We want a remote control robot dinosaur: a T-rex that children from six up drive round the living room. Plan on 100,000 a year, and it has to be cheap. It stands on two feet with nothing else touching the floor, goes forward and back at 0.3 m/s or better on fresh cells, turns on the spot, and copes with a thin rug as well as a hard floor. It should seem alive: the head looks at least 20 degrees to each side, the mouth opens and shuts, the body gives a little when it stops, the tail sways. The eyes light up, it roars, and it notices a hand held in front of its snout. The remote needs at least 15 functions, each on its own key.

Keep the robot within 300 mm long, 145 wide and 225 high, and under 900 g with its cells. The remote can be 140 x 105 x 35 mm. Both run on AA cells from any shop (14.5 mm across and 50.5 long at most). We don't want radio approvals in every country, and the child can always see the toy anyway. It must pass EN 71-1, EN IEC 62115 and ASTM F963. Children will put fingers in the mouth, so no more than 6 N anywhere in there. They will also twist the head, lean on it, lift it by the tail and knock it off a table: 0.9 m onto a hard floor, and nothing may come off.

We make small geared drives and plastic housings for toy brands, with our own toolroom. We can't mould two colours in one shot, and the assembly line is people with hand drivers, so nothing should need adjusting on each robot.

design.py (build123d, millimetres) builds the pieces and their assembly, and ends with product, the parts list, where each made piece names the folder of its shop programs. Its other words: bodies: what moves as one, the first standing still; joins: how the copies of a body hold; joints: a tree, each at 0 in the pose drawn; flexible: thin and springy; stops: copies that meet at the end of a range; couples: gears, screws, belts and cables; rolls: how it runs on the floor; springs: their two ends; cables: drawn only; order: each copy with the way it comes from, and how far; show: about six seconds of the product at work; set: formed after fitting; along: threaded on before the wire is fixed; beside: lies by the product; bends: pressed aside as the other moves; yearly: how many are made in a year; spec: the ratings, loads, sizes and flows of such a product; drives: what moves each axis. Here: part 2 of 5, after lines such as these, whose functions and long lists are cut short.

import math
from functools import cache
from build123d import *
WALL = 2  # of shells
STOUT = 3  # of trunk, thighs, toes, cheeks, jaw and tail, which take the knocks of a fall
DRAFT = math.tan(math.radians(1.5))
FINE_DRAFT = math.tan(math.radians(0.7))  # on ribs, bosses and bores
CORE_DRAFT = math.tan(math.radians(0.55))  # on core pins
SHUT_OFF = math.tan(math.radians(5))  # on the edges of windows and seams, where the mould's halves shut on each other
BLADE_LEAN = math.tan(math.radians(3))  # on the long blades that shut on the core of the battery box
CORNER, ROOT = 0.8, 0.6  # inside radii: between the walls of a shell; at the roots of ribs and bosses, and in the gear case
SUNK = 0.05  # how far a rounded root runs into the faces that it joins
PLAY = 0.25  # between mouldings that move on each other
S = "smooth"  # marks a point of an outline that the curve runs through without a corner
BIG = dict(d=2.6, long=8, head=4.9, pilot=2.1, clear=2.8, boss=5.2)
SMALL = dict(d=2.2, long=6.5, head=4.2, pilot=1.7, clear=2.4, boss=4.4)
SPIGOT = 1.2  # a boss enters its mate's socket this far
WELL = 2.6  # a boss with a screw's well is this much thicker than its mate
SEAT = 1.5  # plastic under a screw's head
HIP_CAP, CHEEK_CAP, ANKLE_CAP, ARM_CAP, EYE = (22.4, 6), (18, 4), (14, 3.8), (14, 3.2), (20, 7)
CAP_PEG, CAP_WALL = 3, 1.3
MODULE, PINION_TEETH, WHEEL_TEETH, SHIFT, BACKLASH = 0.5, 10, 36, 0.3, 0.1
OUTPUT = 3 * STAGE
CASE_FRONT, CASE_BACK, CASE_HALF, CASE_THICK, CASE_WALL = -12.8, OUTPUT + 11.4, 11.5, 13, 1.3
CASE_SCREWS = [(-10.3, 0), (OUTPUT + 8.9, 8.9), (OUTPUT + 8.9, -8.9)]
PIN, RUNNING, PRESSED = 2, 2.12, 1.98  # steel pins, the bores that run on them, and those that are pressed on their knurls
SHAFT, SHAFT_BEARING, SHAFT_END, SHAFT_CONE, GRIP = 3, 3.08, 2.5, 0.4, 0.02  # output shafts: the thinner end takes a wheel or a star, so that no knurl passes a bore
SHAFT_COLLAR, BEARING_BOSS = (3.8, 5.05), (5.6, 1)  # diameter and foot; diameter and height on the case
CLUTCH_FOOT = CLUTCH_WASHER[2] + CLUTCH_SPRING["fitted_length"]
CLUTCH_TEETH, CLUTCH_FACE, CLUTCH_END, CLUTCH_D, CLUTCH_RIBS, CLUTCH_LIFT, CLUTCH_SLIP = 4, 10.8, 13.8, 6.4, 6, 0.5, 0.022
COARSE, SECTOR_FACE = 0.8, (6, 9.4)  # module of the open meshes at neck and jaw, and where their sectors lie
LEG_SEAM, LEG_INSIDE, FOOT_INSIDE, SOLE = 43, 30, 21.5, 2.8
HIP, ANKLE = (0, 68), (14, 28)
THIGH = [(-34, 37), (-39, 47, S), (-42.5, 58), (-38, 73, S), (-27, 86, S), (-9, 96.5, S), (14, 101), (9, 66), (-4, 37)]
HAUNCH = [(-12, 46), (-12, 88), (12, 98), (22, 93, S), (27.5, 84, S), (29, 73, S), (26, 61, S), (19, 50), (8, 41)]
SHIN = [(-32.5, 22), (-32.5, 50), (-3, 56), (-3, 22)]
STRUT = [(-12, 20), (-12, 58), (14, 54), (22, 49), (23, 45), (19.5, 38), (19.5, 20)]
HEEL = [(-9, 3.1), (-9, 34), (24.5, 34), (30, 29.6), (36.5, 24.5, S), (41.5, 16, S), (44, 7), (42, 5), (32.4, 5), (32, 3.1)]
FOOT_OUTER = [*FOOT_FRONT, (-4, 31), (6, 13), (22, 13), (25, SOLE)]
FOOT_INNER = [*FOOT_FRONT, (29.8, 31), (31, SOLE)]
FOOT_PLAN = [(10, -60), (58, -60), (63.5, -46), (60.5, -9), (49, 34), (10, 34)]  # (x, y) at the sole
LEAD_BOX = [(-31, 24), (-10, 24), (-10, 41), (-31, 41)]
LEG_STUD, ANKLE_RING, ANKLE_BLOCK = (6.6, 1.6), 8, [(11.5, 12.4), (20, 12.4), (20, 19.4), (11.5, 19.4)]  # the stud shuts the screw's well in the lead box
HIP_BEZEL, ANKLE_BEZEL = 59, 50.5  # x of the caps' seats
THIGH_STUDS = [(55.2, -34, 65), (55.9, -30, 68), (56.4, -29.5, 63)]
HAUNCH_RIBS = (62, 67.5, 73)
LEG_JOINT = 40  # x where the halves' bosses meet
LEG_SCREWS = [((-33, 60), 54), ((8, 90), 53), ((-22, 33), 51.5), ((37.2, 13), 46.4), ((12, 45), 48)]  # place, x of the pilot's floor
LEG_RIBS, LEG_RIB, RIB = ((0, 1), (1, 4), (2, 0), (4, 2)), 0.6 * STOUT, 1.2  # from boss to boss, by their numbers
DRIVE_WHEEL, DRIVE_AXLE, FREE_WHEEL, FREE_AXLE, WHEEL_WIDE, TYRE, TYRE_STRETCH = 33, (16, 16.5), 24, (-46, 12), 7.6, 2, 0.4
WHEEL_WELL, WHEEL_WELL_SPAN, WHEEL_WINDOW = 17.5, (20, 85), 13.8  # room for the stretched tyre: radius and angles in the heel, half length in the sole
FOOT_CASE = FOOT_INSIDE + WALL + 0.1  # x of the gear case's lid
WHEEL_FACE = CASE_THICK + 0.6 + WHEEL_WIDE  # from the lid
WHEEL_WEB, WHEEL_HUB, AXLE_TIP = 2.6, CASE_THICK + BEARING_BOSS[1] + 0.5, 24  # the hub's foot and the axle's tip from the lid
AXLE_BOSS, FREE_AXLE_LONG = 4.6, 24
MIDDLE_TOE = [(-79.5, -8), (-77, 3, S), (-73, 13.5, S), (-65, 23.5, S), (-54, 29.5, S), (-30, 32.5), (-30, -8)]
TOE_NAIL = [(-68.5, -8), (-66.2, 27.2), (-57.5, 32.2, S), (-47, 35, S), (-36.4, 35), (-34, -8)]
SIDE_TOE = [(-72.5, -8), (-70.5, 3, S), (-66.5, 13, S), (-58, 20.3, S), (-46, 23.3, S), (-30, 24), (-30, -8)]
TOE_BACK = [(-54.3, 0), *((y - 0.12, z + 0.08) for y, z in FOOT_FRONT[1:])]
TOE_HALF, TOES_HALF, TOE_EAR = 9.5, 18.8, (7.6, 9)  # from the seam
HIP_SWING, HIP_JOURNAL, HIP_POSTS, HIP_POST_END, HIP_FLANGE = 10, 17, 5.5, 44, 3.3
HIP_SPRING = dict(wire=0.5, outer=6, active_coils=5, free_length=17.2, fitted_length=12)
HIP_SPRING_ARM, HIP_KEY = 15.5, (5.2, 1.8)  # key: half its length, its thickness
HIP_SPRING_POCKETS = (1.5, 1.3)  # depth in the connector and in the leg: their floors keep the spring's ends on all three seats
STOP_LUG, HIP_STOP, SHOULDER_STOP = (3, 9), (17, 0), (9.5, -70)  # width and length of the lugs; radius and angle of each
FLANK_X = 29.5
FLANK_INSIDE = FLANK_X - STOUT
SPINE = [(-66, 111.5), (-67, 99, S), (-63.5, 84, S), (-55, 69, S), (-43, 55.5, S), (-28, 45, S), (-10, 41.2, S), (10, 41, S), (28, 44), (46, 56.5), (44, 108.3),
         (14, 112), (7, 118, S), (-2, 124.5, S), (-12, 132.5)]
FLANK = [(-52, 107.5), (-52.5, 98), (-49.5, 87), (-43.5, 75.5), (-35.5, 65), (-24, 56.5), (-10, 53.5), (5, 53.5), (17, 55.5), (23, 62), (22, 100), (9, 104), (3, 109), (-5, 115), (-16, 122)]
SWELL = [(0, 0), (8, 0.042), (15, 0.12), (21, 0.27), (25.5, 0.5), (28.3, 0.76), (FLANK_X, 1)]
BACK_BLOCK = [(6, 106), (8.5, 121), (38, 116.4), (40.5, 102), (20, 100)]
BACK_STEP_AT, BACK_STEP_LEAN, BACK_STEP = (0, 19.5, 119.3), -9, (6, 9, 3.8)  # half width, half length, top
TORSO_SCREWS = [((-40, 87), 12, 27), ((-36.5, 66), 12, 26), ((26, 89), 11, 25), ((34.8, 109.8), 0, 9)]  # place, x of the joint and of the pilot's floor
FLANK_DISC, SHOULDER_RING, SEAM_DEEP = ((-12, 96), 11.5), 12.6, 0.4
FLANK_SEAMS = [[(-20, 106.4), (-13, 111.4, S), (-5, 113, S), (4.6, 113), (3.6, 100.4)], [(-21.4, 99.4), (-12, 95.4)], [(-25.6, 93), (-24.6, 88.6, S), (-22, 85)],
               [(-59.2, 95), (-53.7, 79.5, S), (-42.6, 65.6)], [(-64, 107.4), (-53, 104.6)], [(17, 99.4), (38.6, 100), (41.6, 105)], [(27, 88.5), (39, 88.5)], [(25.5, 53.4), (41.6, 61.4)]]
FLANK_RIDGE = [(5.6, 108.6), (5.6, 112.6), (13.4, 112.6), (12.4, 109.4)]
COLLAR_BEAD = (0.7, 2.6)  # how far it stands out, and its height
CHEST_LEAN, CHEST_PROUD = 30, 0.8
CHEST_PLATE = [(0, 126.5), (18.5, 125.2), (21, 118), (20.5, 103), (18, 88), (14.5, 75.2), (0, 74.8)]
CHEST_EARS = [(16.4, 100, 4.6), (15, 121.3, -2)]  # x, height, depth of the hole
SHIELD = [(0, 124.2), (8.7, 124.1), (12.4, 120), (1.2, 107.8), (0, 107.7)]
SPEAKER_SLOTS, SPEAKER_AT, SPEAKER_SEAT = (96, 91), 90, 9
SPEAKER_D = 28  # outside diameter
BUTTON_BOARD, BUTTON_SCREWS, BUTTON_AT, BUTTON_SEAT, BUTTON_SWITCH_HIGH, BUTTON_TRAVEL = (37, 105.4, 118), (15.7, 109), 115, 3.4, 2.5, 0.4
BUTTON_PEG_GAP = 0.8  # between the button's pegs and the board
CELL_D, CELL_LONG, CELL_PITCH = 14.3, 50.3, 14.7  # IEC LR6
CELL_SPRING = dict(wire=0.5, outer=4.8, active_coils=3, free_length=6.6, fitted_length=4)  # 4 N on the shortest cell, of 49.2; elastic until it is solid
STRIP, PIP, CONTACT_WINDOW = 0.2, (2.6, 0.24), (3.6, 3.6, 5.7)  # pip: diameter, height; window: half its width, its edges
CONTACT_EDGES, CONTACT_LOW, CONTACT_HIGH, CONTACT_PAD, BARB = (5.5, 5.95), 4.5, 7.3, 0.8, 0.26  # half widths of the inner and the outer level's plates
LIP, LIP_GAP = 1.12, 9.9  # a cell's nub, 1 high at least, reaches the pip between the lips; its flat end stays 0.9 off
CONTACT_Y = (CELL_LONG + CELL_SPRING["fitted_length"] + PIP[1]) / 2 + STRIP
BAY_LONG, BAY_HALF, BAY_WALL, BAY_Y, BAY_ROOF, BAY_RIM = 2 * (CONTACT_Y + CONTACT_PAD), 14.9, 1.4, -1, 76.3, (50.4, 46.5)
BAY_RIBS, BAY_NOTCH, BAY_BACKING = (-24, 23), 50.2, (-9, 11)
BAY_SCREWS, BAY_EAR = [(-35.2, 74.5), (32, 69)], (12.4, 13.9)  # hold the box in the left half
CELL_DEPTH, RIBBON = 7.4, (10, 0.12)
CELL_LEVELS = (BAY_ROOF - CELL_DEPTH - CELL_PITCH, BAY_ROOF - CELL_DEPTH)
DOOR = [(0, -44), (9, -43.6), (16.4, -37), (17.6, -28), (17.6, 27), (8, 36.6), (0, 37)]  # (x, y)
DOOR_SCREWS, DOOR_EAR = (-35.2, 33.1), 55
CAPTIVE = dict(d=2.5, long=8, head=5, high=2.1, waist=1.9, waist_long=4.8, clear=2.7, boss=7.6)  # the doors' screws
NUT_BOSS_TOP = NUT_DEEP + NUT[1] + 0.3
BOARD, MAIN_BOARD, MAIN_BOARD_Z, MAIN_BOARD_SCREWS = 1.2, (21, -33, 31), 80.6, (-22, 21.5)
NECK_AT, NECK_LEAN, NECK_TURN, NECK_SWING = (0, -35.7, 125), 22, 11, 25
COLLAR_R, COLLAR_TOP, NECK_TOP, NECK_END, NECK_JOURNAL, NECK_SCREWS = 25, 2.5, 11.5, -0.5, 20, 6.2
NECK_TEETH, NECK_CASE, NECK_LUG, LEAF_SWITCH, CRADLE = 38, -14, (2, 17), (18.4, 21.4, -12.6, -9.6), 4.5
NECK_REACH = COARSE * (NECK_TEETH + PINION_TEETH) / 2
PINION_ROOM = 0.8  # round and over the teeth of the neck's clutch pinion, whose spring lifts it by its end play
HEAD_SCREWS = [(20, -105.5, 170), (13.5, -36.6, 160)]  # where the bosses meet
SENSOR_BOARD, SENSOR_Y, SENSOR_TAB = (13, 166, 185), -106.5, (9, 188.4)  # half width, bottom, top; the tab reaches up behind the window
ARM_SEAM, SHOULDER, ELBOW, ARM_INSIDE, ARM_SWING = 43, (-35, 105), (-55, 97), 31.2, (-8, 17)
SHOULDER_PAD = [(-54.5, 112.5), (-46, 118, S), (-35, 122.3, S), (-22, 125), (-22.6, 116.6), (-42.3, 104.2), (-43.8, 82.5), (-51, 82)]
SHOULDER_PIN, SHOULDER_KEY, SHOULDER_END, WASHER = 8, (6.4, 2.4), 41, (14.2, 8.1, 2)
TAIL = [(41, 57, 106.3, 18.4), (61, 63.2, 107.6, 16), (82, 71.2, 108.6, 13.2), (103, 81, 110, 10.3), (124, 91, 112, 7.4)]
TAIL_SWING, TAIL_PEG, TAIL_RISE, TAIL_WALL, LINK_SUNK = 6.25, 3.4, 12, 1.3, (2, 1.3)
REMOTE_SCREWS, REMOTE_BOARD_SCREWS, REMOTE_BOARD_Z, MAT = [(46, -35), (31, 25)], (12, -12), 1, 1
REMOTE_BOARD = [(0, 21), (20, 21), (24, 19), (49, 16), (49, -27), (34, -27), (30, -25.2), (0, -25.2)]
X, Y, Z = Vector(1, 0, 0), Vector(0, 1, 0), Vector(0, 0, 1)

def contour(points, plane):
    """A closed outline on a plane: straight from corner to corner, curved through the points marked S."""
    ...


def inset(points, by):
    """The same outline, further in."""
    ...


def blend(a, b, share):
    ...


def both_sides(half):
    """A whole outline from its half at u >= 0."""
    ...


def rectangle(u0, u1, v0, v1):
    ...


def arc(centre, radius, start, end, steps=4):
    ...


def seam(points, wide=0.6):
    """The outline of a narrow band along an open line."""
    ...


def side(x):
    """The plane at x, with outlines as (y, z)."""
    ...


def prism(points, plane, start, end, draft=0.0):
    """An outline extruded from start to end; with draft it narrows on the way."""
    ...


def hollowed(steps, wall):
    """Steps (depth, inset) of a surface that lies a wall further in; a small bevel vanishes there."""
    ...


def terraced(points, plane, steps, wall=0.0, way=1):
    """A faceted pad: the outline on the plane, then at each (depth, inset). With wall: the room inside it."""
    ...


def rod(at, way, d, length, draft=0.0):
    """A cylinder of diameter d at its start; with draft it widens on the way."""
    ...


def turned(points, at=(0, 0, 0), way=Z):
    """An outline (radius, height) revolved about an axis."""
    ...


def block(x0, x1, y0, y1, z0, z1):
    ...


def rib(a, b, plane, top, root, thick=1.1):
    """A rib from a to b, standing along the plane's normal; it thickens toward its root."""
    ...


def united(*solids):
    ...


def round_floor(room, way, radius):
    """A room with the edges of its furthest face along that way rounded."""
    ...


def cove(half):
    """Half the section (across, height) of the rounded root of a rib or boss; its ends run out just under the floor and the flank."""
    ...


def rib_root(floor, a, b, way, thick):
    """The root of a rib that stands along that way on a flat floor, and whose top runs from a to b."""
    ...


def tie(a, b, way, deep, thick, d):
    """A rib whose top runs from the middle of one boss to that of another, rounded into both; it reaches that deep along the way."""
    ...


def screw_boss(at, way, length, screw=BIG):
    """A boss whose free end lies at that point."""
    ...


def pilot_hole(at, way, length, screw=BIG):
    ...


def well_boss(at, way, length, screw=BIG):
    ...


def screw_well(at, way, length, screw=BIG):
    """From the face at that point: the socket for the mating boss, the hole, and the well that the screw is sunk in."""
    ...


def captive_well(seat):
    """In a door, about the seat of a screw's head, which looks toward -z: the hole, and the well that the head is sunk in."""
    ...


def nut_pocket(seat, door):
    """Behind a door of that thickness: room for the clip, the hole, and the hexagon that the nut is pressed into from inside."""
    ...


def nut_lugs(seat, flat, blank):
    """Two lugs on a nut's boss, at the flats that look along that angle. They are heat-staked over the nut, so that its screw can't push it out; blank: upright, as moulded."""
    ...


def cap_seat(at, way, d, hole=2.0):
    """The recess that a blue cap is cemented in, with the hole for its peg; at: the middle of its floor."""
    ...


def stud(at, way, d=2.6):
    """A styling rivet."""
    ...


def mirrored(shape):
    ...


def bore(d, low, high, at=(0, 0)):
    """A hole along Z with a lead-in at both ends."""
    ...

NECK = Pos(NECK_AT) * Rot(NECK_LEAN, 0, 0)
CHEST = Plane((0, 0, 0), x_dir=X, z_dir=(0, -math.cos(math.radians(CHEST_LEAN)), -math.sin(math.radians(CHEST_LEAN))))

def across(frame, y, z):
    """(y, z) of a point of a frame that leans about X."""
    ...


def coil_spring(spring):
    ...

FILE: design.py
def make_cell_spring():
    return coil_spring(CELL_SPRING)


def make_washer(outer, inner, thick):
    with BuildPart() as washer:
        with BuildSketch():
            Circle(outer / 2)
            Circle(inner / 2, mode=Mode.SUBTRACT)
        extrude(amount=thick)
    return washer.part


# ---- Blue caps


def dome(d, high, wall=0.0):
    """A spherical cap on a low rim, or the room under it."""
    r, rim = d / 2, 0.8
    ball = (r * r + (high - rim) ** 2) / (2 * (high - rim))
    edge = math.degrees(math.acos((r - wall * 1.2) / (ball - wall)))
    return turned([(0, 0), (r - wall * 1.2, 0), *arc((0, high - ball), ball - wall, edge, 90)])


def blue_cap(d, high, peg):
    with BuildPart() as cap:
        add(dome(d, high))
        add(dome(d, high, CAP_WALL), mode=Mode.SUBTRACT)
        if peg:
            add(turned([(0, -peg), (CAP_PEG / 2 - 0.3, -peg), (CAP_PEG / 2 - 0.02, 0.3 - peg), (CAP_PEG / 2, 0), (CAP_PEG / 2 + 0.1, high - 0.8), (0, high - 0.8)]))
    return cap.part


def make_hip_cap():
    return blue_cap(*HIP_CAP, 2)


def make_ankle_cap():
    return blue_cap(*ANKLE_CAP, 1.6)


def make_cheek_cap():
    return blue_cap(*CHEEK_CAP, 1.2)


def make_eye():
    return blue_cap(*EYE, 0)


def pad_edge():
    """How far the shoulder pad's edge passes from the shoulder, and the angle of its normal."""
    a, b = Vector(SHOULDER_PAD[4]), Vector(SHOULDER_PAD[5])
    normal = Vector(b.Y - a.Y, a.X - b.X).normalized()
    return normal.dot(a - Vector(SHOULDER)), math.degrees(math.atan2(normal.Y, normal.X))


def make_arm_cap():
    """Cut off where it meets the shoulder pad."""
    with BuildPart() as cap:
        add(blue_cap(*ARM_CAP, 1.6))
        add(block(pad_edge()[0] - 0.15, 10, -10, 10, -3, 6), mode=Mode.SUBTRACT)
    return cap.part


# ---- Legs


def barrel(at, way, r, deep, edge, wall=0.0):
    """A round pad with a bevelled edge, or the room inside it."""
    r, deep, edge = r - wall, deep - wall, max(edge - 0.6 * wall, 0.3)
    return turned([(0, 0), (r, 0), (r - DRAFT * deep, deep - edge), (r - edge - DRAFT * deep, deep), (0, deep)], at, way)


def leg_pads(way, wall=0.0):
    """The pads that make up the left leg's skin on one side of its seam (way 1: the outer), or the rooms inside them."""
    pad = lambda points, *steps: terraced(points, side(LEG_SEAM), steps, wall, way)
    stout = lambda points, *steps: terraced(points, side(LEG_SEAM), steps, wall and STOUT, way)
    disc = lambda centre, r, deep, edge: barrel((LEG_SEAM, *centre), X * way, r, deep, edge, wall)
    if way > 0:
        plan = Solid.make_loft([contour(inset(FOOT_PLAN, wall + by), Plane.XY.offset(z)) for z, by in ((0, 0), (34, 1.6))], True)
        return dict(thigh=stout(THIGH, (8.5, 0.3), (12, 4.2), (14.6, 13)), haunch=stout(HAUNCH, (4.5, 0.15), (8.8, 3), (11.6, 9)), shin=stout(SHIN, (7, 0.2), (11, 2.5)),
                    strut=stout(STRUT, (5, 0.15), (7, 1.6)), heel=pad(HEEL, (4.8, 0.15)), foot=(pad(FOOT_OUTER, (24, 0.5)) & plan).solid(),
                    ankle=disc(ANKLE, 12, ANKLE_BEZEL - LEG_SEAM, 1.2), hip=disc(HIP, 16.4, HIP_BEZEL - LEG_SEAM, 1.6))
    thigh, foot = LEG_SEAM - LEG_INSIDE, LEG_SEAM - FOOT_INSIDE
    return dict(thigh=stout(THIGH, (9, 0.3), (thigh, 3.2)), haunch=stout(HAUNCH, (8.5, 0.25), (thigh, 3)), shin=stout(SHIN, (11, 0.3)), strut=stout(STRUT, (9, 0.25), (11.5, 1.6)),
                heel=pad(HEEL, (10, 0.3), (12, 1.8)), foot=pad(FOOT_INNER, (foot, 0.4)), box=pad(LEAD_BOX, (foot + 0.4, 0.5)), ankle=disc(ANKLE, 12, 14, 1.2))


def leg_body(way):
    return united(*leg_pads(way).values())


def leg_trim(way):
    """Ribs behind the hip and the tab over the instep, on both halves."""
    trim = [terraced([(-34.5, 39.5), (-37.6, 39), (-39.6, 44), (-37, 45)], side(LEG_SEAM), [(6, 0.3)], way=way)]
    for z in HAUNCH_RIBS:
        back = 30 - 0.02 * (z - 74) ** 2
        steps = ((0, 0, 1.4), (4.9, 0.3, 1.3), (9.6, 3.4, 1.1), (12.6, 9.6, 0.9))
        trim.append(Solid.make_loft([contour(rectangle(14, back - by, z - half, z + half), side(LEG_SEAM + way * depth)) for depth, by, half in steps], True))
    return trim


def leg_openings(way):
    """Windows in the sole for both wheels and in the front for the toe cap's ears, and the well in the heel's wall that the tyre runs in."""
    rear = rectangle(DRIVE_AXLE[0] - WHEEL_WINDOW, DRIVE_AXLE[0] + WHEEL_WINDOW, 0, 6)
    front = [(-58, 0), (-58, 25), (-41, 25), (-41, 6), (-33.6, 6), (-33.6, 0)]
    ears = rectangle(-58, -41.5, 1, 16.8)
    reach = FOOT_CASE + WHEEL_FACE + 0.6 - LEG_SEAM if way > 0 else FOOT_CASE + CASE_THICK - LEG_SEAM
    well = [*arc(DRIVE_AXLE, WHEEL_WELL, *WHEEL_WELL_SPAN, 8), *arc(DRIVE_AXLE, WHEEL_WELL - TYRE, *WHEEL_WELL_SPAN[::-1], 8)]
    windows = [prism(window, side(LEG_SEAM), 0, deep, SHUT_OFF) for window, deep in ((rear, reach), (front, way * (WHEEL_WIDE / 2 + 0.8)), (ears, way * (TOE_EAR[1] + 0.3)))]
    return [*windows, prism(well, side(LEG_SEAM), reach, -way, -FINE_DRAFT)]


def axle_boss(way):
    """The boss for one end of the free wheel's axle, on which an ear of the toe cap sits, and its hole."""
    at = (LEG_SEAM + way * (WHEEL_WIDE / 2 + 0.4), *FREE_AXLE)
    return rod(at, way * X, AXLE_BOSS, 14.6 if way > 0 else 16.4, CORE_DRAFT), rod(at, way * X, PIN + 0.16, FREE_AXLE_LONG / 2 - WHEEL_WIDE / 2 - 0.2, -CORE_DRAFT)


HIP_POST_PLACES = [(HIP[0], HIP[1] + k * HIP_POSTS) for k in (1, -1)]


def stop_arc(centre, place, swing=(0, 0), room=0.0):
    """A stop lug seen along its joint's axis, or the slot in the flank that it sweeps."""
    (radius, middle), (wide, long) = place, STOP_LUG
    half = math.degrees((long + room / 5) / 2 / radius)
    start, end = middle - half + swing[0], middle + half + swing[1]
    return [*arc(centre, radius + wide / 2 + room, start, end, 6), *arc(centre, radius - wide / 2 - room, end, start, 6)]


def stop_lug(centre, place):
    return prism(stop_arc(centre, place), side(0), LEG_INSIDE + 0.5, FLANK_INSIDE + 0.2, CORE_DRAFT)


def leg_room(way, rooms, bosses, pairs, top):
    """The room in one half, from those of its pads. Bosses (place, x of the free end, diameter), and ribs up to x = top between pairs of screws, are rounded into each pad's floor."""
    lines = [(LEG_SCREWS[a][0], LEG_SCREWS[b][0]) for a, b in pairs]
    left = []
    for room in rooms:
        floor = room.faces().sort_by(Axis((0, 0, 0), way * X))[-1]
        x = floor.center().X
        roots = [rib_root(floor, Vector(top, *a), Vector(top, *b), -way * X, LEG_RIB) for a, b in lines]
        roots += [turned(cove(d / 2 + FINE_DRAFT * abs(x - end)), (x, *p), -way * X) for p, end, d in bosses]
        left.append(room.cut(*roots).solids().sort_by(SortBy.VOLUME)[-1] if floor.geom_type == GeomType.PLANE else room)
    ribs = [tie(Vector(top, *a), Vector(top, *b), way * X, 23, LEG_RIB, bosses[0][2] - 2 * SUNK) for a, b in lines]
    return united(*left).cut(*(rod((end, *p), way * X, d, 25, FINE_DRAFT) for p, end, d in bosses), *ribs)


@cache
def make_left_leg_outer():
    boss, hole = axle_boss(1)
    press = ((DRIVE_AXLE[0] - 21, 8), (DRIVE_AXLE[0] - 21, 25), side(0), FOOT_CASE + CASE_THICK + 0.05)  # holds the gear case down
    bosses = [*((p, LEG_JOINT - SPIGOT, BIG["boss"]) for p, _ in LEG_SCREWS), *((p, HIP_POST_END - SPIGOT + 0.4, BIG["boss"] + WELL) for p in HIP_POST_PLACES)]
    outboard = FOOT_CASE + WHEEL_FACE - (WHEEL_WIDE - WHEEL_WEB) / 2 + 0.4  # the wheel axle's tip runs in a boss
    inside = [rod((HIP_BEZEL - 3.5, *HIP), X, 5.4, 3, FINE_DRAFT), rod((outboard, *DRIVE_AXLE), X, BEARING_BOSS[0], 8, FINE_DRAFT)]
    rooms = leg_pads(1, WALL)
    rooms |= {name: round_floor(rooms[name], X, CORNER) for name in ("shin", "strut", "heel")}
    foot = rooms["foot"].fillet(CORNER, [edge for edge in rooms["foot"].edges() if edge.center().X > LEG_SEAM + 1])
    ends = [Vector(press[3], *p) for p in press[:2]]
    rooms["foot"] = foot.cut(rib_root(foot.faces().sort_by_distance(ends[0] + 30 * X + 8 * Z)[0], *ends, -X, 1.1)).solid()
    front = rib(LEG_SCREWS[2][0], LEG_SCREWS[0][0], side(0), LEG_SEAM + 0.5, 66, LEG_RIB - 2 * SUNK)  # stands on the thigh's bevel, not on its floor
    thigh = rooms["thigh"].cut(front).solid()
    roots = [edge for edge in new_edges(rooms["thigh"], front, combined=thigh) if edge.center().X > LEG_SEAM + 2 and abs(edge.tangent_at().X) < 0.9]
    rooms["thigh"] = thigh.fillet(ROOT, roots)
    room = leg_room(1, rooms.values(), bosses, LEG_RIBS[:3], LEG_SEAM + 0.4)  # the motor's leads pass where the fourth rib would be
    with BuildPart() as leg:
        add(leg_body(1))
        add(leg_trim(1))
        add(turned([(0, -1), (14.2, -1), (14.2, 0), (12.4, 1.6), (0, 1.6)], (HIP_BEZEL, *HIP), X))
        add(turned([(0, -1), (9.4, -1), (9.2, 0.6), (8.2, 1.4), (0, 1.4)], (ANKLE_BEZEL, *ANKLE), X))
        add([stud(p, X) for p in THIGH_STUDS])
        add([prism(points, side(LEG_SEAM), 4, 7, 0.15) for points in ([(1.5, 23), (5, 25.5), (8, 20.5), (4.5, 17.5)], ANKLE_BLOCK)])
        add(room.cut(*inside, rib(*press, 66)), mode=Mode.SUBTRACT)
        add([screw_boss((LEG_JOINT - SPIGOT, *p), X, LEG_SEAM - LEG_JOINT + SPIGOT) for p, _ in LEG_SCREWS])
        add(rib(*press, LEG_SEAM))
        add(leg_openings(1), mode=Mode.SUBTRACT)
        add([boss, rod((outboard, *DRIVE_AXLE), X, BEARING_BOSS[0], LEG_SEAM - outboard, FINE_DRAFT)])
        add(pilot_hole((outboard, *DRIVE_AXLE), X, FOOT_CASE + AXLE_TIP + 0.4 - outboard, dict(pilot=SHAFT_END + 0.2)), mode=Mode.SUBTRACT)
        add([hole, *(pilot_hole((LEG_JOINT - SPIGOT, *p), X, floor - LEG_JOINT + SPIGOT) for p, floor in LEG_SCREWS)], mode=Mode.SUBTRACT)
        add([screw_well((HIP_POST_END - SPIGOT, *p), X, 20) for p in HIP_POST_PLACES], mode=Mode.SUBTRACT)
        add([cap_seat((HIP_BEZEL, *HIP), X, HIP_CAP[0], 2.2), cap_seat((ANKLE_BEZEL, *ANKLE), X, ANKLE_CAP[0])], mode=Mode.SUBTRACT)
    return leg.part


def spring_window(half_wide):
    half = HIP_SPRING["fitted_length"] / 2
    return rectangle(HIP[0] - HIP_SPRING_ARM - half_wide, HIP[0] - HIP_SPRING_ARM + half_wide, HIP[1] - half, HIP[1] + half)


@cache
def make_left_leg_inner():
    boss, hole = axle_boss(-1)
    motor, top = DRIVE_AXLE[0] - OUTPUT, DRIVE_AXLE[1] + CASE_HALF + 0.15
    rooms = leg_pads(-1, WALL)
    rooms |= {name: round_floor(rooms[name], -X, CORNER) for name in ("shin", "foot", "box")}
    room = leg_room(-1, rooms.values(), [(p, LEG_JOINT, BIG["boss"] + WELL) for p, _ in LEG_SCREWS], LEG_RIBS, LEG_JOINT - 0.6)
    inside = [prism(inset(spring_window(4), -1.3), side(LEG_INSIDE), 3.3, 0, -DRAFT)]
    cradle = [((motor + CASE_FRONT - 0.15, DRIVE_AXLE[1]), (motor + CASE_FRONT - 5, DRIVE_AXLE[1])), *(((y, top), (y, top + 2.5)) for y in (-15, 20))]
    inside += [rib(a, b, side(0), FOOT_CASE + 6, FOOT_INSIDE) for a, b in cradle]
    bed = prism(rectangle(motor - 10, motor + CASE_BACK + 0.1, DRIVE_AXLE[1] - CASE_HALF - 0.05, 7), side(FOOT_CASE - 0.1), 0, 20, -CORE_DRAFT)  # of the gear case
    with BuildPart() as leg:
        add(leg_body(-1))
        add([*leg_trim(-1), stop_lug(HIP, HIP_STOP), prism(ANKLE_BLOCK, side(FOOT_INSIDE), 0.2, -0.5, 0.15)])
        add([prism(seam(arc(ANKLE, ANKLE_RING, *span, 6), 0.8), side(x), -1, SEAM_DEEP) for x, span in ((FOOT_INSIDE, (166, 374)), (LEG_SEAM - 14, (30, 150)))], mode=Mode.SUBTRACT)
        add(room.cut(*inside), mode=Mode.SUBTRACT)
        add([*leg_openings(-1), bed.fillet(ROOT, bed.faces().sort_by(Axis.X)[0].edges().sort_by(Axis.Z)[:1])], mode=Mode.SUBTRACT)
        add(boss)
        add([hole, *(screw_well((LEG_JOINT, *p), -X, 25) for p, _ in LEG_SCREWS)], mode=Mode.SUBTRACT)
        add([rod((FOOT_INSIDE - 1, motor + x, DRIVE_AXLE[1] + y), X, SMALL["head"] + 0.4, WALL + 1.05) for x, y in CASE_SCREWS], mode=Mode.SUBTRACT)
        add([rod((LEG_INSIDE - 1, *p), X, BIG["boss"] + 0.5, STOUT + 2) for p in HIP_POST_PLACES], mode=Mode.SUBTRACT)
        add([prism(inset(rectangle(y - HIP_KEY[0], y + HIP_KEY[0], z - HIP_KEY[1] / 2, z + HIP_KEY[1] / 2), -0.1), side(LEG_INSIDE), -1, STOUT + 1) for y, z in HIP_POST_PLACES], mode=Mode.SUBTRACT)
        add(prism(rectangle(HIP[0] - 2.5, HIP[0] + 2.5, HIP[1] - HIP_POSTS, HIP[1] + HIP_POSTS), side(LEG_INSIDE), -1, STOUT + 1), mode=Mode.SUBTRACT)  # for the leg's plug
        add(prism(spring_window(4), side(LEG_INSIDE), -1, HIP_SPRING_POCKETS[1]), mode=Mode.SUBTRACT)
    return leg.part


def make_leg_stud():
    (d, high), spigot = LEG_STUD, BIG["head"] / 2 + 0.4
    with BuildPart() as plug:
        add(turned([(0, high), (d * 0.2, high * 0.9, S), (d * 0.38, high * 0.6, S), (d / 2, 0), (spigot, 0), (spigot - 0.05, -2.2), (spigot - 0.3, -2.5), (spigot - 1.1, -2.5), (spigot - 1.2, 0.2), (0, 0.2)]))
    return plug.part


def make_right_leg_outer():
    return mirrored(make_left_leg_outer())


def make_right_leg_inner():
    return mirrored(make_left_leg_inner())


def toe(points, steps, wall):
    """A toe that is the same to both sides of x = 0: its outline at each (x, inset)."""
    steps = hollowed([(0, 0), *steps], wall)[1:] if wall else steps
    return Solid.make_loft([contour(inset(points, by), side(x)) for x, by in (*((-x, by) for x, by in steps[::-1]), *steps)], True)


def make_toe_cap():
    """Three toes, open below and behind; two ears sit on the bosses of the free wheel's axle."""
    def toes(wall):
        narrowing = lambda half: prism(rectangle(wall - half, half - wall, -90, -20), Plane.XY, SOLE - wall, 40, FINE_DRAFT)
        return united(toe(MIDDLE_TOE, [(6.2, 0), (TOE_HALF + 1, 4.2)], wall) & narrowing(TOE_HALF), toe(TOE_NAIL, [(6, 0), (TOE_HALF + 1, 3.6)], wall) & narrowing(TOE_HALF - 0.3),
                      toe(SIDE_TOE, [(12, 0), (15.5, 1), (TOES_HALF + 0.6, 5.4)], wall) & narrowing(TOES_HALF))
    foot = [*TOE_BACK, (-35.1, 40), (-20, 40), (-20, 0)]
    slabs = [prism(rectangle(way * TOE_EAR[0], way * (TOE_EAR[1] - 0.1), -75, -30), Plane.XY, 7, 35, -CORE_DRAFT) for way in (1, -1)]
    ears = lambda points: [prism(points, side(0), -25, 25) & slab for slab in slabs]
    with BuildPart() as cap:
        add(toes(0))
        add(toes(STOUT), mode=Mode.SUBTRACT)
        add(ears([(-64, 15), (-52, 11), (-40, 11), (-40, 23.4), (-58, 22)]))
        add(prism(foot, side(0), -25, 25), mode=Mode.SUBTRACT)
        add(ears([(-58, 14), *arc(FREE_AXLE, 3.6, -110, 90), (-52, 15.6)]))
        add(rod((-TOE_EAR[1] - 1, *FREE_AXLE), X, AXLE_BOSS + 0.25, 2 * TOE_EAR[1] + 2), mode=Mode.SUBTRACT)
    return cap.part


def wheel_profile(r):
    """Web and rim, from the hub's one side round to its other, as (radius, z)."""
    w, web, hub, rim = WHEEL_WIDE, (WHEEL_WIDE - WHEEL_WEB) / 2, 3.1, r - 2.1
    return [(hub, web), (rim - 0.1, web), (rim, 0), (r - 0.1, 0), (r, w / 2), (r - 0.1, w), (rim, w), (rim - 0.1, w - web), (hub, w - web)]


def make_free_wheel():
    w, b = WHEEL_WIDE, RUNNING / 2
    with BuildPart() as wheel:
        add(turned([(b + 0.15, 0), (3, 0), *wheel_profile(FREE_WHEEL / 2), (3, w), (b + 0.15, w), (b, w - 2), (b, 2)]))
    return wheel.part


def make_drive_wheel():
    """Its hub is short, so that the bearings on both sides reach in under the tread."""
    low, high = WHEEL_HUB - WHEEL_FACE + WHEEL_WIDE, (WHEEL_WIDE + WHEEL_WEB) / 2
    with BuildPart() as wheel:
        add(turned([(0, low), (3, low), *wheel_profile(DRIVE_WHEEL / 2 - TYRE), (0, high)]))
        add(bore(SHAFT_END - GRIP, low, high), mode=Mode.SUBTRACT)
    return wheel.part


def make_tyre():
    """Stretched on the crowned rim."""
    r, w, inner = DRIVE_WHEEL / 2, WHEEL_WIDE, DRIVE_WHEEL / 2 - TYRE - TYRE_STRETCH
    with BuildPart() as tyre:
        add(turned([(inner, 0), (r - 0.5, 0), (r, 0.6), (r, w - 0.6), (r - 0.5, w), (inner, w)]))
    return tyre.part


def make_hip_connector():
    """Turns in the flank, is screwed to the leg from under the hip cap and holds the leg's plug."""
    face = FLANK_INSIDE - PLAY
    flange = [(-21, -8), (-8, -10.5), (0, -11.6, S), (8, -9), (17, -3), (17, 3), (8, 9), (0, 11.6, S), (-8, 10.5), (-21, 8)]
    keys = [(LEG_INSIDE, HIP_KEY[0], HIP_KEY[1] / 2), (LEG_INSIDE + STOUT, HIP_KEY[0] - 0.05, HIP_KEY[1] / 2 - 0.03), (HIP_POST_END - 2, 2.3, HIP_KEY[1] / 2 - 0.2)]  # brace the posts and key the leg
    with BuildPart() as connector:
        add(prism(flange, side(face), 0, -HIP_FLANGE, DRAFT))
        add(turned([(0, 0), (HIP_JOURNAL / 2, 0), (HIP_JOURNAL / 2 - 0.08, LEG_INSIDE - face - 0.3), (HIP_JOURNAL / 2 - 0.3, LEG_INSIDE - face), (0, LEG_INSIDE - face)], (face, 0, 0), X))
        add([screw_boss((HIP_POST_END, 0, k * HIP_POSTS), -X, HIP_POST_END - LEG_INSIDE) for k in (1, -1)])
        add([Solid.make_loft([contour(rectangle(-long, long, k * HIP_POSTS - half, k * HIP_POSTS + half), side(x)) for x, long, half in keys], True) for k in (1, -1)])
        add([pilot_hole((HIP_POST_END, 0, k * HIP_POSTS), -X, BIG["long"]) for k in (1, -1)], mode=Mode.SUBTRACT)
        add([rod((face - HIP_FLANGE, 0, k * HIP_POSTS), X, 3, 10.5, -DRAFT) for k in (1, -1)], mode=Mode.SUBTRACT)
        add([rod((face - HIP_FLANGE, y, z), X, 2.2, 4.4, -DRAFT) for y in (-4.2, 4.2) for z in (-4.5, 4.5)], mode=Mode.SUBTRACT)
        add(prism([(-6.4, -2.4), (-3, -1.8), (3, -1.8), (6.4, -2.4), (6.4, 2.4), (3, 1.8), (-3, 1.8), (-6.4, 2.4)], side(face), LEG_INSIDE - face, -HIP_FLANGE, FINE_DRAFT), mode=Mode.SUBTRACT)
        add(prism([(y, z - HIP[1]) for y, z in spring_window(4)], side(face), 0, -HIP_SPRING_POCKETS[0]), mode=Mode.SUBTRACT)
    return connector.part


# ---- Torso


def trunk(wall=0.0, whole=False):
    """The torso's swelling body, a wall further in, from the middle plane to the left flank or from flank to flank."""
    rise = math.dist(SPINE[6][:2], FLANK[6])
    levels = []
    for k, (x, share) in enumerate(SWELL):
        (x0, s0), (x1, s1) = SWELL[max(k - 1, 0)], SWELL[min(k + 1, len(SWELL) - 1)]
        slope = math.atan2((s1 - s0) * rise, x1 - x0) if k else 0
        levels.append((x - wall * (math.sin(slope) if share < 1 else 1), inset(blend(SPINE, FLANK, share), wall * math.cos(slope))))
    half = Solid.make_loft([contour(points, side(x)) for x, points in levels])
    return half.fuse(half.mirror(Plane.YZ)) if whole else half


def torso_body(wall=0.0):
    top = [across(NECK, v, u) for v, u in ((-40, -20), (40, -20), (40, COLLAR_TOP - wall), (-40, COLLAR_TOP - wall))]
    r = COLLAR_R - wall
    out, high = COLLAR_BEAD
    bead = [] if wall else [(r, 0.4 - high), (r + out, 0.4 + out - high), (r + out, 0.4 - out)]
    collar = NECK * turned([(0, -10), (r, -10), *bead, (r, 0.4 - wall / 2), (r - 2.4, COLLAR_TOP + 0.5 - wall), (0, COLLAR_TOP + 0.5 - wall)])
    half, reach, high = BACK_STEP
    step = [across(Pos(BACK_STEP_AT) * Rot(BACK_STEP_LEAN, 0, 0), *p) for p in both_sides([(reach, -6), (reach, high - 1.6), (reach - 1.4, high)])]
    return united(trunk(wall and wall + STOUT - WALL), collar & prism(top, side(0), 0, 30, FINE_DRAFT), terraced(BACK_BLOCK, side(0), [(10, 0.2), (13, 2.6)], wall),
                  prism(inset(step, wall), side(0), 0, half - wall, DRAFT) if wall else terraced(step, side(0), [(half - 0.8, 0.07), (half, 0.8)]))

def bay_ends():
    """y of the battery box's end walls."""
    return BAY_Y - BAY_LONG / 2 - BAY_WALL - 0.3, BAY_Y + BAY_LONG / 2 + BAY_WALL + 0.3


def pocket(points, deep):
    """A seat that opens toward the middle plane and is at size at its floor."""
    return prism(points, side(0), deep, -1, -FINE_DRAFT)


def lead_in(points, top):
    """The flared mouth of a pocket in ribs that end at that x."""
    return prism(inset(points, -1), side(0), top - 0.05, top + 1.2, 0.8)


def neck_drive_outline():
    front, back = OUTPUT - NECK_REACH - CASE_BACK, OUTPUT - NECK_REACH - CASE_FRONT
    return [across(NECK, *p) for p in inset(rectangle(front, back, NECK_CASE - CASE_THICK, NECK_CASE), -0.04)]


def neck_drive_seat():
    return pocket(neck_drive_outline(), CASE_HALF + 0.05)


def neck_pinion_relief():
    """Under the front of the collar."""
    reach, top = COARSE * (PINION_TEETH / 2 + 1 + SHIFT) + PINION_ROOM, NECK_CASE + CLUTCH_FOOT + CLUTCH_TEETH
    return pocket([across(NECK, *p) for p in rectangle(-NECK_REACH - reach, -NECK_REACH, top - PINION_ROOM, top + PINION_ROOM)], reach)


def battery_box_outline(low):
    return inset(rectangle(*bay_ends(), low, BAY_ROOF + BAY_WALL), -0.05)


def battery_box_seat(low):
    return pocket(battery_box_outline(low), BAY_HALF + BAY_WALL + 0.35)


def torso_ribs():
    """Cradles for the neck drive, the battery box and the centre switch, the neck's stops and the sockets of the tail."""
    neck = lambda *points: [across(NECK, *p) for p in points]
    front, back, low = OUTPUT - NECK_REACH - CASE_BACK, OUTPUT - NECK_REACH - CASE_FRONT, NECK_CASE - CASE_THICK
    stand = lambda a, b, top: rib(a, b, side(0), top, FLANK_X + 1, RIB + 0.1)
    drive = [stand(*neck((v, NECK_CASE + 2.5), (v, low - 2.5)), CRADLE) for v in (-23, 26)]
    drive += [stand(*neck((back - 6, NECK_CASE - 8), (back + 6, NECK_CASE - 8)), CRADLE),
              rib(*neck((front - 1.1, NECK_CASE - 1), (front + 4, NECK_CASE - 1)), side(0), CRADLE + 2.5, FLANK_X + 1, 2)]  # the case's round corner leads it past this one
    case, box = (neck_drive_seat(), lead_in(neck_drive_outline(), CRADLE)), (battery_box_seat(BAY_NOTCH), lead_in(battery_box_outline(BAY_NOTCH), BAY_HALF + 0.1))
    bay = [stand((y, BAY_NOTCH - 1.5), (y, top), BAY_HALF + 0.1) for y, top in zip(BAY_RIBS, (BAY_ROOF, BAY_ROOF + 3.6))]  # the front one stays below the plugs' pins
    leaf = neck(*inset(rectangle(*LEAF_SWITCH), -0.05))
    centre = prism(inset(leaf, -1), side(0), 1.8, FLANK_X, -FINE_DRAFT).cut(pocket(leaf, 3.05), prism(inset(leaf, 0.5), side(0), 0, 12, FINE_DRAFT))
    reach = 14 * math.tan(math.radians(NECK_SWING + 2)) + NECK_LUG[0] / math.cos(math.radians(NECK_SWING + 2))
    stop = rod((reach + 0.8, *across(NECK, 14, -2.5)), X, 3, 18, FINE_DRAFT)
    pegs = [rod((x - 0.3, *across(CHEST.location, high_up, deep)), X, 2.4, 14, FINE_DRAFT) for x, high_up, deep in CHEST_EARS]
    y, under, over, _ = TAIL[0]
    low, high, half = tail_row(0, y - 6)
    corner, level = Vector(half - link_sunk(0, y - 6), -6).rotate(Axis.Z, -TAIL_SWING), low + 0.62 * (high - low)
    buffer = prism(rectangle(TORSO_SCREWS[2][0][0], y + corner.Y - 0.04, level - 0.7, level + 0.7), side(0), corner.X - 1.5, FLANK_X, -CORE_DRAFT)
    sockets = [prism(rectangle(y - 3, y + 6, *z), side(0), 0, FLANK_X, -FINE_DRAFT) for z in ((over - 1.6, over + 5), (under - 5, under + 1.6))]
    return [*(r.cut(*case) for r in drive), *(r.cut(*box) for r in bay), centre.cut(neck_drive_seat()), stop, buffer, *pegs, *sockets]


def chest_cut(by=0.0):
    return prism(inset(both_sides(CHEST_PLATE), -by), CHEST, -4.4, 25)


def door_cut(by=0.0):
    return prism(inset(both_sides(DOOR), -by), Plane.XY, 35, 61.5)


def torso_half(bosses):
    """The left half without its screw holes; bosses: what stands inside it for the screws."""
    y, under, over, _ = TAIL[0]
    inner, skin, under_skin = torso_body(WALL - 0.4), trunk(-0.3), trunk(SEAM_DEEP)
    with BuildPart() as half:
        add(torso_body())
        add([torso_body(WALL), chest_cut(0.12), door_cut(0.15)], mode=Mode.SUBTRACT)
        add([solid for part in (*torso_ribs(), *bosses) for solid in (part & inner).solids()])
        screw = OUTPUT - NECK_REACH - CASE_SCREWS[0][0]  # the head of the neck drive's rear screw
        add(pocket([across(NECK, *p) for p in rectangle(screw - 2.4, screw + 2.4, NECK_CASE - 1, NECK_CASE + 2.1)], 2.4), mode=Mode.SUBTRACT)
        add([neck_drive_seat(), neck_pinion_relief(), battery_box_seat(BAY_RIM[0] - 0.4) & block(0, 30, BAY_RIBS[1] + 2, 40, 40, 60)], mode=Mode.SUBTRACT)
        add(tail_frustum(0, LINK_SUNK[1] - LINK_SUNK[0] - 0.15, y - 5.5, y + 10), mode=Mode.SUBTRACT)
        add(rod((0, y, under - 0.2), Z, TAIL_PEG + 0.4, over - under + 0.4), mode=Mode.SUBTRACT)
        add(NECK * rod((0, 0, -1), Z, NECK_JOURNAL + 0.2, 5), mode=Mode.SUBTRACT)
        add([rod((FLANK_INSIDE - 0.6, *p), X, d + 0.3, STOUT + 1, CORE_DRAFT) for p, d in ((HIP, HIP_JOURNAL), (SHOULDER, SHOULDER_PIN))], mode=Mode.SUBTRACT)
        windows = (spring_window(3.2), stop_arc(HIP, HIP_STOP, (-HIP_SWING, HIP_SWING), 0.3), stop_arc(SHOULDER, SHOULDER_STOP, ARM_SWING, 0.3))
        add([prism(window, side(0), FLANK_X + 0.2, FLANK_INSIDE - 0.6, -CORE_DRAFT) for window in windows], mode=Mode.SUBTRACT)
        lines = [*FLANK_SEAMS, arc(SHOULDER, SHOULDER_RING, -60, 50)]
        add([groove for line in lines for groove in (prism(seam(line), side(0), 12, FLANK_X + 1) & skin).cut(under_skin).solids()], mode=Mode.SUBTRACT)
        add((prism(FLANK_RIDGE, side(0), 13, FLANK_X - 0.1, DRAFT) & trunk(-1)).cut(under_skin))
        add(turned([(FLANK_DISC[1] - 0.8, 1), (FLANK_DISC[1] - 0.5, -0.4), (FLANK_DISC[1] + 0.5, -0.4), (FLANK_DISC[1] + 0.8, 1)], (FLANK_X, *FLANK_DISC[0]), X), mode=Mode.SUBTRACT)
    return half.part


def make_left_torso():
    with BuildPart() as half:
        add(torso_half([*(screw_boss((x - SPIGOT, *p), X, 25) for p, x, _ in TORSO_SCREWS), *(screw_boss((BAY_EAR[1] + 0.05, *p), X, 20, SMALL) for p in BAY_SCREWS)]))
        add([screw_boss((-SPIGOT, *p), X, SPIGOT) for p, x, _ in TORSO_SCREWS if not x])
        add([pilot_hole((x - SPIGOT, *p), X, floor - x + SPIGOT) for p, x, floor in TORSO_SCREWS], mode=Mode.SUBTRACT)
        add([pilot_hole((BAY_EAR[1] + 0.05, *p), X, 9, SMALL) for p in BAY_SCREWS], mode=Mode.SUBTRACT)
    return half.part


def make_right_torso():
    with BuildPart() as half:
        add(torso_half([well_boss((-x, *p), X, 50) for p, x, _ in TORSO_SCREWS]))
        add([well_boss((-x, *p), X, x) for p, x, _ in TORSO_SCREWS if x])
        add([screw_well((-x, *p), X, 50) for p, x, _ in TORSO_SCREWS], mode=Mode.SUBTRACT)
    return mirrored(half.part)


def ear_hole(x, high_up, deep, way, d=2.6, long=3):
    return rod((way * (x - 0.5), *across(CHEST.location, high_up, deep)), way * X, d, long)


def make_chest_plate():
    """Carries the power button and the speaker; four ears sit on pegs of the torso."""
    on = CHEST.location
    behind = [on * turned([(SPEAKER_D / 2 - 1.6, SPEAKER_SEAT), (SPEAKER_D / 2 + 0.1, SPEAKER_SEAT), (SPEAKER_D / 2 + 0.15, SPEAKER_SEAT - 1.6), (SPEAKER_D / 2 + 1.1, SPEAKER_SEAT - 1.6),
                           (SPEAKER_D / 2 + 1.3, 18), (SPEAKER_D / 2 - 1.8, 18)], (0, SPEAKER_AT, 0))]
    for way in (1, -1):
        behind.append(on * screw_boss((way * BUTTON_SCREWS[0], BUTTON_SCREWS[1], BUTTON_SEAT), Z, 14, SMALL))
        behind += [rib((way * (x + 0.7), high_up - 2.7), (way * (x + 0.7), high_up + 2.7), CHEST, deep - 2.7, 18, 1.4) for x, high_up, deep in CHEST_EARS]
    with BuildPart() as plate:
        add(trunk(-CHEST_PROUD, True) & chest_cut())
        add(trunk(WALL - CHEST_PROUD + 0.1, True).cut(*behind), mode=Mode.SUBTRACT)
        add(prism(inset(both_sides(SHIELD), -0.25), CHEST, 0, 20), mode=Mode.SUBTRACT)
        add([prism([(-6.6, w - 0.9), (-7.2, w), (-6.6, w + 0.9), (6.6, w + 0.9), (7.2, w), (6.6, w - 0.9)], CHEST, 10, 20) for w in SPEAKER_SLOTS], mode=Mode.SUBTRACT)
        add([on * pilot_hole((way * BUTTON_SCREWS[0], BUTTON_SCREWS[1], BUTTON_SEAT), Z, 6.4, SMALL) for way in (1, -1)], mode=Mode.SUBTRACT)
        add([ear_hole(*ear, way) for ear in CHEST_EARS for way in (1, -1)], mode=Mode.SUBTRACT)
    return plate.part


def make_power_button():
    """A hollow shield that stands proud of the chest plate; its flange lies behind the plate and its stem just clear of the switch. Two pegs end its rocking once the switch has closed."""
    shield, back = both_sides(SHIELD), WALL - CHEST_PROUD + 0.14
    layer = lambda points, outer, inner: (trunk(outer, True) & prism(points, CHEST, 2, 18, DRAFT / 2)).cut(trunk(inner, True))
    stems = [CHEST.location * rod((x, BUTTON_AT + up, BUTTON_SEAT + gap), Z, d, 12, DRAFT)
             for x, up, gap, d in ((0, 0, BUTTON_SWITCH_HIGH + 0.2, 2.2), (4.2, 1.8, BUTTON_PEG_GAP, 1.6), (-4.2, 1.8, BUTTON_PEG_GAP, 1.6))]
    face = trunk(-0.4, True)
    with BuildPart() as button:
        add(layer(shield, -CHEST_PROUD - 0.5, back + 0.5))
        add(layer([(-9.4, 125.1), (-13.2, 120), (-6, 112), (6, 112), (13.2, 120), (9.4, 125.1)], back, back + 1.1))
        add(trunk(0.3, True) & prism(inset(shield, 1.3), CHEST, 0, 18, DRAFT / 2), mode=Mode.SUBTRACT)
        add([stem & face for stem in stems])
    return button.part


def contact_slots(frame, end, deep, narrow, divided):
    """Pads and lips that keep the contacts at an end wall of a battery bay, whose floor is z = 0 of the frame and whose mouth lies toward -z.
    narrow: how far the slots have the width of the inner terminals, so that a wider plate stops there; divided: how far the middle lip reaches."""
    face, wall, lip_end = end * (CONTACT_Y - STRIP - 0.02), end * (BAY_LONG / 2 + 1), LIP_GAP / 2
    ridge = lambda x0, x1, y0, y1, high: prism(rectangle(x0, x1, y0, y1), Plane.XY, 0.1, -high, CORE_DRAFT)
    middle, front = CELL_PITCH / 2, face - end * LIP
    parts = [ridge(x - 3.4, x + 3.4, end * CONTACT_Y, wall, deep) for x in (-middle, middle)]
    parts += [ridge(way * (middle + lip_end), way * (BAY_HALF + 1), front, face, deep) for way in (1, -1)]
    for edge, high, inner in ((CONTACT_EDGES[0] + 0.03, narrow, narrow), (CONTACT_EDGES[1] + 0.03, deep, divided * (divided > narrow))):
        parts += [ridge(way * (middle + edge), way * (BAY_HALF + 1), face - end * LIP / 2, wall, high) for way in (1, -1) if high]
        parts += [ridge(edge - middle, middle - edge, face - end * LIP / 2, wall, inner)] if inner else []
    parts += [ridge(lip_end - middle, middle - lip_end, front, face, divided)] if divided else []
    return [frame * part for part in parts]


def catch_place(frame, x, end, level=0):
    """On the end wall of a bay, at the upper edge of a contact's window; z points to the bay's floor and y into the wall."""
    return frame * Pos(x, end * CONTACT_Y, CONTACT_WINDOW[2] - 0.05 - CELL_DEPTH - level * CELL_PITCH) * Rot(0, 0, 90 - 90 * end)


def catch(place):
    """The barb that a contact snaps over."""
    return place * prism([(0.6, 0), (-BARB, 0), (-BARB, -0.5), (0.6, -3.4)], side(0), -1, 1)


def bay_blades(frame, catches, ends=(1,), lean=CORE_DRAFT):
    """Ways through a bay's floor for the terminals' solder tags, at those ends, and the notch over each barb through which the mould forms it and an outer terminal's lead leaves."""
    tags = [frame * prism(rectangle(x - 2.9, x + 2.9, end * (CONTACT_Y - 0.8), end * (BAY_LONG / 2 + 2.4)), Plane.XY, -0.02, 3, -CORE_DRAFT) for x in (-CELL_PITCH / 2, CELL_PITCH / 2) for end in ends]
    return united(*tags, *(place * prism(rectangle(-1.25, 1.25, -BARB - 0.1, CONTACT_PAD + 2.2), Plane.XY, 0, 22, -lean) for place in catches)).solids()


BAY = Pos(0, BAY_Y, BAY_ROOF)
BAY_CATCHES = [catch_place(BAY, way * (CELL_PITCH / 2 + shift), end, level) for way in (1, -1) for end in (1, -1) for level, shift in enumerate((2.3, 0))]


def make_battery_box(blank=False):
    """Four AA cells, two over two; the main board is screwed on its roof."""
    room = rectangle(-BAY_HALF, BAY_HALF, BAY_Y - BAY_LONG / 2, BAY_Y + BAY_LONG / 2)
    deep, (front, back), top = BAY_ROOF - BAY_RIM[0] - 0.8, bay_ends(), BAY_ROOF + BAY_WALL
    rim = [(front, BAY_RIM[0]), (front + 14, BAY_RIM[1]), (back - 14, BAY_RIM[1]), (back, BAY_RIM[0]), (40, 90), (-40, 90)]
    inside = [*contact_slots(BAY, -1, deep, CELL_PITCH, CELL_PITCH), *contact_slots(BAY, 1, deep, CELL_PITCH, deep), *map(catch, BAY_CATCHES),
              *(rod((0, y, BAY_ROOF - 2.2), Z, 3.6, 3, FINE_DRAFT) for y in MAIN_BOARD_SCREWS)]
    half, hip, slot = CAPTIVE["boss"] / 2, FLANK_INSIDE - PLAY - HIP_FLANGE - 0.2, SMALL["clear"] / 2
    with BuildPart() as box:
        add(prism(inset(room, -BAY_WALL), Plane.XY, top, BAY_RIM[1] - 0.5, -CORE_DRAFT) & prism(rim, side(0), -20, 20))
        add([prism(rectangle(-20, 20, y - 0.8, y + 0.8), Plane.XY, BAY_NOTCH, 40, -DRAFT) for y in BAY_RIBS], mode=Mode.SUBTRACT)  # it stands on the torso's ribs
        for way, wall, door, (y, z) in zip((-1, 1), (front, back), DOOR_SCREWS, BAY_SCREWS):
            root = wall - way * 1.2
            ear = [(-half - 0.4, root), (-half - 0.4, door), (-2.1, door + way * half), (2.1, door + way * half), (half + 0.4, door), (half + 0.4, root)]
            under = [(root, BAY_RIM[0]), (wall, BAY_RIM[0]), (wall + way * 0.1, DOOR_EAR), (door + way * 6, DOOR_EAR), (door + way * 6, 70), (root, 70)]
            add(prism(ear, Plane.XY, BAY_RIM[0], DOOR_EAR - SEAT + NUT_BOSS_TOP, CORE_DRAFT) & prism(under, side(0), -6, 6))
            lug = [(root, BAY_RIM[0]), (wall, BAY_RIM[0]), (wall + way * 0.2, z - 8), (y + way * 3, z - 3), (y + way * 3, z + 2.4), (root, z + 2.4)]
            add(prism(lug, side(0), 0, 20) & prism(rectangle(*BAY_EAR, -45, 45), Plane.XY, z, BAY_RIM[1], -CORE_DRAFT).fuse(prism(rectangle(*BAY_EAR, -45, 45), Plane.XY, z, top, CORE_DRAFT)))
            add(prism([*arc((y, z), slot, 180, 360), (y + slot + 0.1, z + 3), (y - slot - 0.1, z + 3)], side(0), 10, 16), mode=Mode.SUBTRACT)
        for y in BAY_BACKING:  # keep the hip connectors in the flanks while the legs are screwed on
            backing = both_sides([(BAY_HALF + BAY_WALL + 0.3, BAY_RIM[1]), (BAY_HALF + BAY_WALL + 0.5, 54), (hip, 61), (hip - 0.15, 74), (BAY_HALF + 1, BAY_ROOF)])
            add(prism(backing, Plane.XZ, -40, 40) & prism(rectangle(-30, 30, y - 0.7, y + 0.7), Plane.XY, BAY_RIM[1], top, CORE_DRAFT))
        add([screw_boss((0, y, MAIN_BOARD_Z), -Z, 4, SMALL) for y in MAIN_BOARD_SCREWS])
        add([rod((way * 13, y, MAIN_BOARD_Z), -Z, 2.4, 4, FINE_DRAFT) for y in (-25, -6, 13) for way in (1, -1)])
        add(prism(room, Plane.XY, BAY_ROOF, 40, -CORE_DRAFT).cut(*inside), mode=Mode.SUBTRACT)
        add([nut_pocket((0, y, DOOR_EAR - SEAT), SEAT) for y in DOOR_SCREWS], mode=Mode.SUBTRACT)
        add([lug for y in DOOR_SCREWS for lug in nut_lugs((0, y, DOOR_EAR - SEAT), 30, blank)])
        add([pilot_hole((0, y, MAIN_BOARD_Z), -Z, 5.8, SMALL) for y in MAIN_BOARD_SCREWS], mode=Mode.SUBTRACT)
        add(bay_blades(BAY, BAY_CATCHES, (1, -1), BLADE_LEAN), mode=Mode.SUBTRACT)
    return box.part


def make_battery_door():
    inside = [rod((0, y, DOOR_EAR), -Z, CAPTIVE["boss"], 14, FINE_DRAFT) for y in DOOR_SCREWS]
    inside += [rib((-11, y), (11, y), Plane.XY, CELL_LEVELS[0] - CELL_D / 2 - 0.2, 38) for y in (-14, 13)]
    with BuildPart() as door:
        add(trunk(-0.5, True) & door_cut())
        add(trunk(WALL - 0.5, True).cut(*inside), mode=Mode.SUBTRACT)
        add([captive_well((0, y, DOOR_EAR - SEAT)) for y in DOOR_SCREWS], mode=Mode.SUBTRACT)
    return door.part


def tagged(edge, half, top):
    """The blank of a terminal with its solder tag."""
    return both_sides([(edge, -CONTACT_LOW), (edge, CONTACT_HIGH), (half, CONTACT_HIGH), (half, top)])


# Contacts: x of the cells that each touches, and its blank; x across, y toward the bay's floor, z toward the cell
TERMINAL, OUTER_TERMINAL = ([0], tagged(CONTACT_EDGES[0], 1.5, 10.5)), ([0], tagged(CONTACT_EDGES[1], 1, 9.8))
CROSS_BRIDGE = ([-CELL_PITCH / 2, CELL_PITCH / 2], rectangle(-CELL_PITCH / 2 - CONTACT_EDGES[1], CELL_PITCH / 2 + CONTACT_EDGES[1], -CONTACT_LOW, CONTACT_HIGH))


def contact(cells, blank):
    """A plate with a window for the barb, and a pip that a cell's nub lies on or that its spring is soldered round."""
    (d, high), (half, low, top) = PIP, CONTACT_WINDOW
    pip = lambda x, z: turned([(0, z), (d / 2 + high, z), (d / 2, z + high), (0, z + high)], (x, 0, 0))
    with BuildPart() as plate:
        add(prism(blank, Plane.XY, 0, STRIP))
        add([pip(x, STRIP) for x in cells])
        add([*(pip(x, 0) for x in cells), *(block(x - half, x + half, low, top, -1, 1) for x in cells)], mode=Mode.SUBTRACT)
    return plate.part


def make_battery_terminal():
    return contact(*TERMINAL)


def make_outer_terminal():
    return contact(*OUTER_TERMINAL)


def make_cross_bridge():
    return contact(*CROSS_BRIDGE)


def bare_board(outline, holes=()):
    with BuildPart() as board:
        add(prism(outline, Plane.XY, 0, BOARD))
        if holes:
            with Locations(*holes):
                Hole(SMALL["clear"] / 2)
    return board.part


# Boards: outline and screw holes
MAIN_PCB = (rectangle(-MAIN_BOARD[0], MAIN_BOARD[0], *MAIN_BOARD[1:]), [(0, y) for y in MAIN_BOARD_SCREWS])
BUTTON_PCB = (rectangle(-BUTTON_BOARD[0] / 2, BUTTON_BOARD[0] / 2, BUTTON_BOARD[1] - BUTTON_AT, BUTTON_BOARD[2] - BUTTON_AT), [(way * BUTTON_SCREWS[0], BUTTON_SCREWS[1] - BUTTON_AT) for way in (1, -1)])
SENSOR_PCB = (both_sides([(x, z - SENSOR_BOARD[1]) for x, z in (SENSOR_BOARD[:2], SENSOR_BOARD[::2], (SENSOR_BOARD[0] - 1.6, SENSOR_BOARD[2]), SENSOR_TAB)]), [])
REMOTE_PCB = (both_sides(REMOTE_BOARD), [(way * REMOTE_BOARD_SCREWS[0], REMOTE_BOARD_SCREWS[1]) for way in (1, -1)])


def make_main_board():
    return bare_board(*MAIN_PCB)


def make_button_board():
    return bare_board(*BUTTON_PCB)


def make_sensor_board():
    return bare_board(*SENSOR_PCB)


def make_remote_board():
    return bare_board(*REMOTE_PCB)


# ---- Neck and head


def make_neck():
    """The cone under the head, with the hollow journal that turns in the collar and passes the head's leads."""
    low, r = COLLAR_TOP + 0.1, NECK_JOURNAL / 2
    cone = lambda wall: Solid.make_loft([Wire.make_ellipse(a - wall, b - wall, Plane((0, y, z))) for a, b, y, z in ((22, 20.5, 4.2, low), (19, 16.5, 2, NECK_TOP))], True)
    with BuildPart() as neck:
        add(cone(0))
        add(cone(WALL + 0.1) & block(-30, 30, -30, 30, 0, NECK_TOP - WALL), mode=Mode.SUBTRACT)
        add(turned([(0, NECK_END), (r - 0.4, NECK_END), (r - 0.03, NECK_END + 0.4), (r + 0.08, NECK_TOP - 1), (0, NECK_TOP - 1)]))
        add(prism(lead_slot(), Plane.XY, NECK_END, NECK_TOP, -FINE_DRAFT), mode=Mode.SUBTRACT)
        for way in (1, -1):
            add([pilot_hole((way * NECK_SCREWS, 0, z), up * Z, (NECK_TOP - NECK_END) / 2 + 0.01, SMALL) for z, up in ((NECK_END, 1), (NECK_TOP, -1))], mode=Mode.SUBTRACT)
            with BuildSketch(Plane.XY.offset(NECK_TOP)):  # the driver reaches the head's rear screws through these
                with Locations((way * HEAD_SCREWS[1][0], 3.2)):
                    SlotOverall(6.8, 5, 90)
            extrude(amount=-WALL - 0.1, mode=Mode.SUBTRACT)
    return neck.part


def lead_slot():
    return [(-3.8, -1.5), (-5.6, -5.6), (0, -8, S), (5.6, -5.6), (3.8, -1.5), (3.8, 1.5), (5.6, 5.6), (0, 8, S), (-5.6, 5.6), (-3.8, 1.5)]
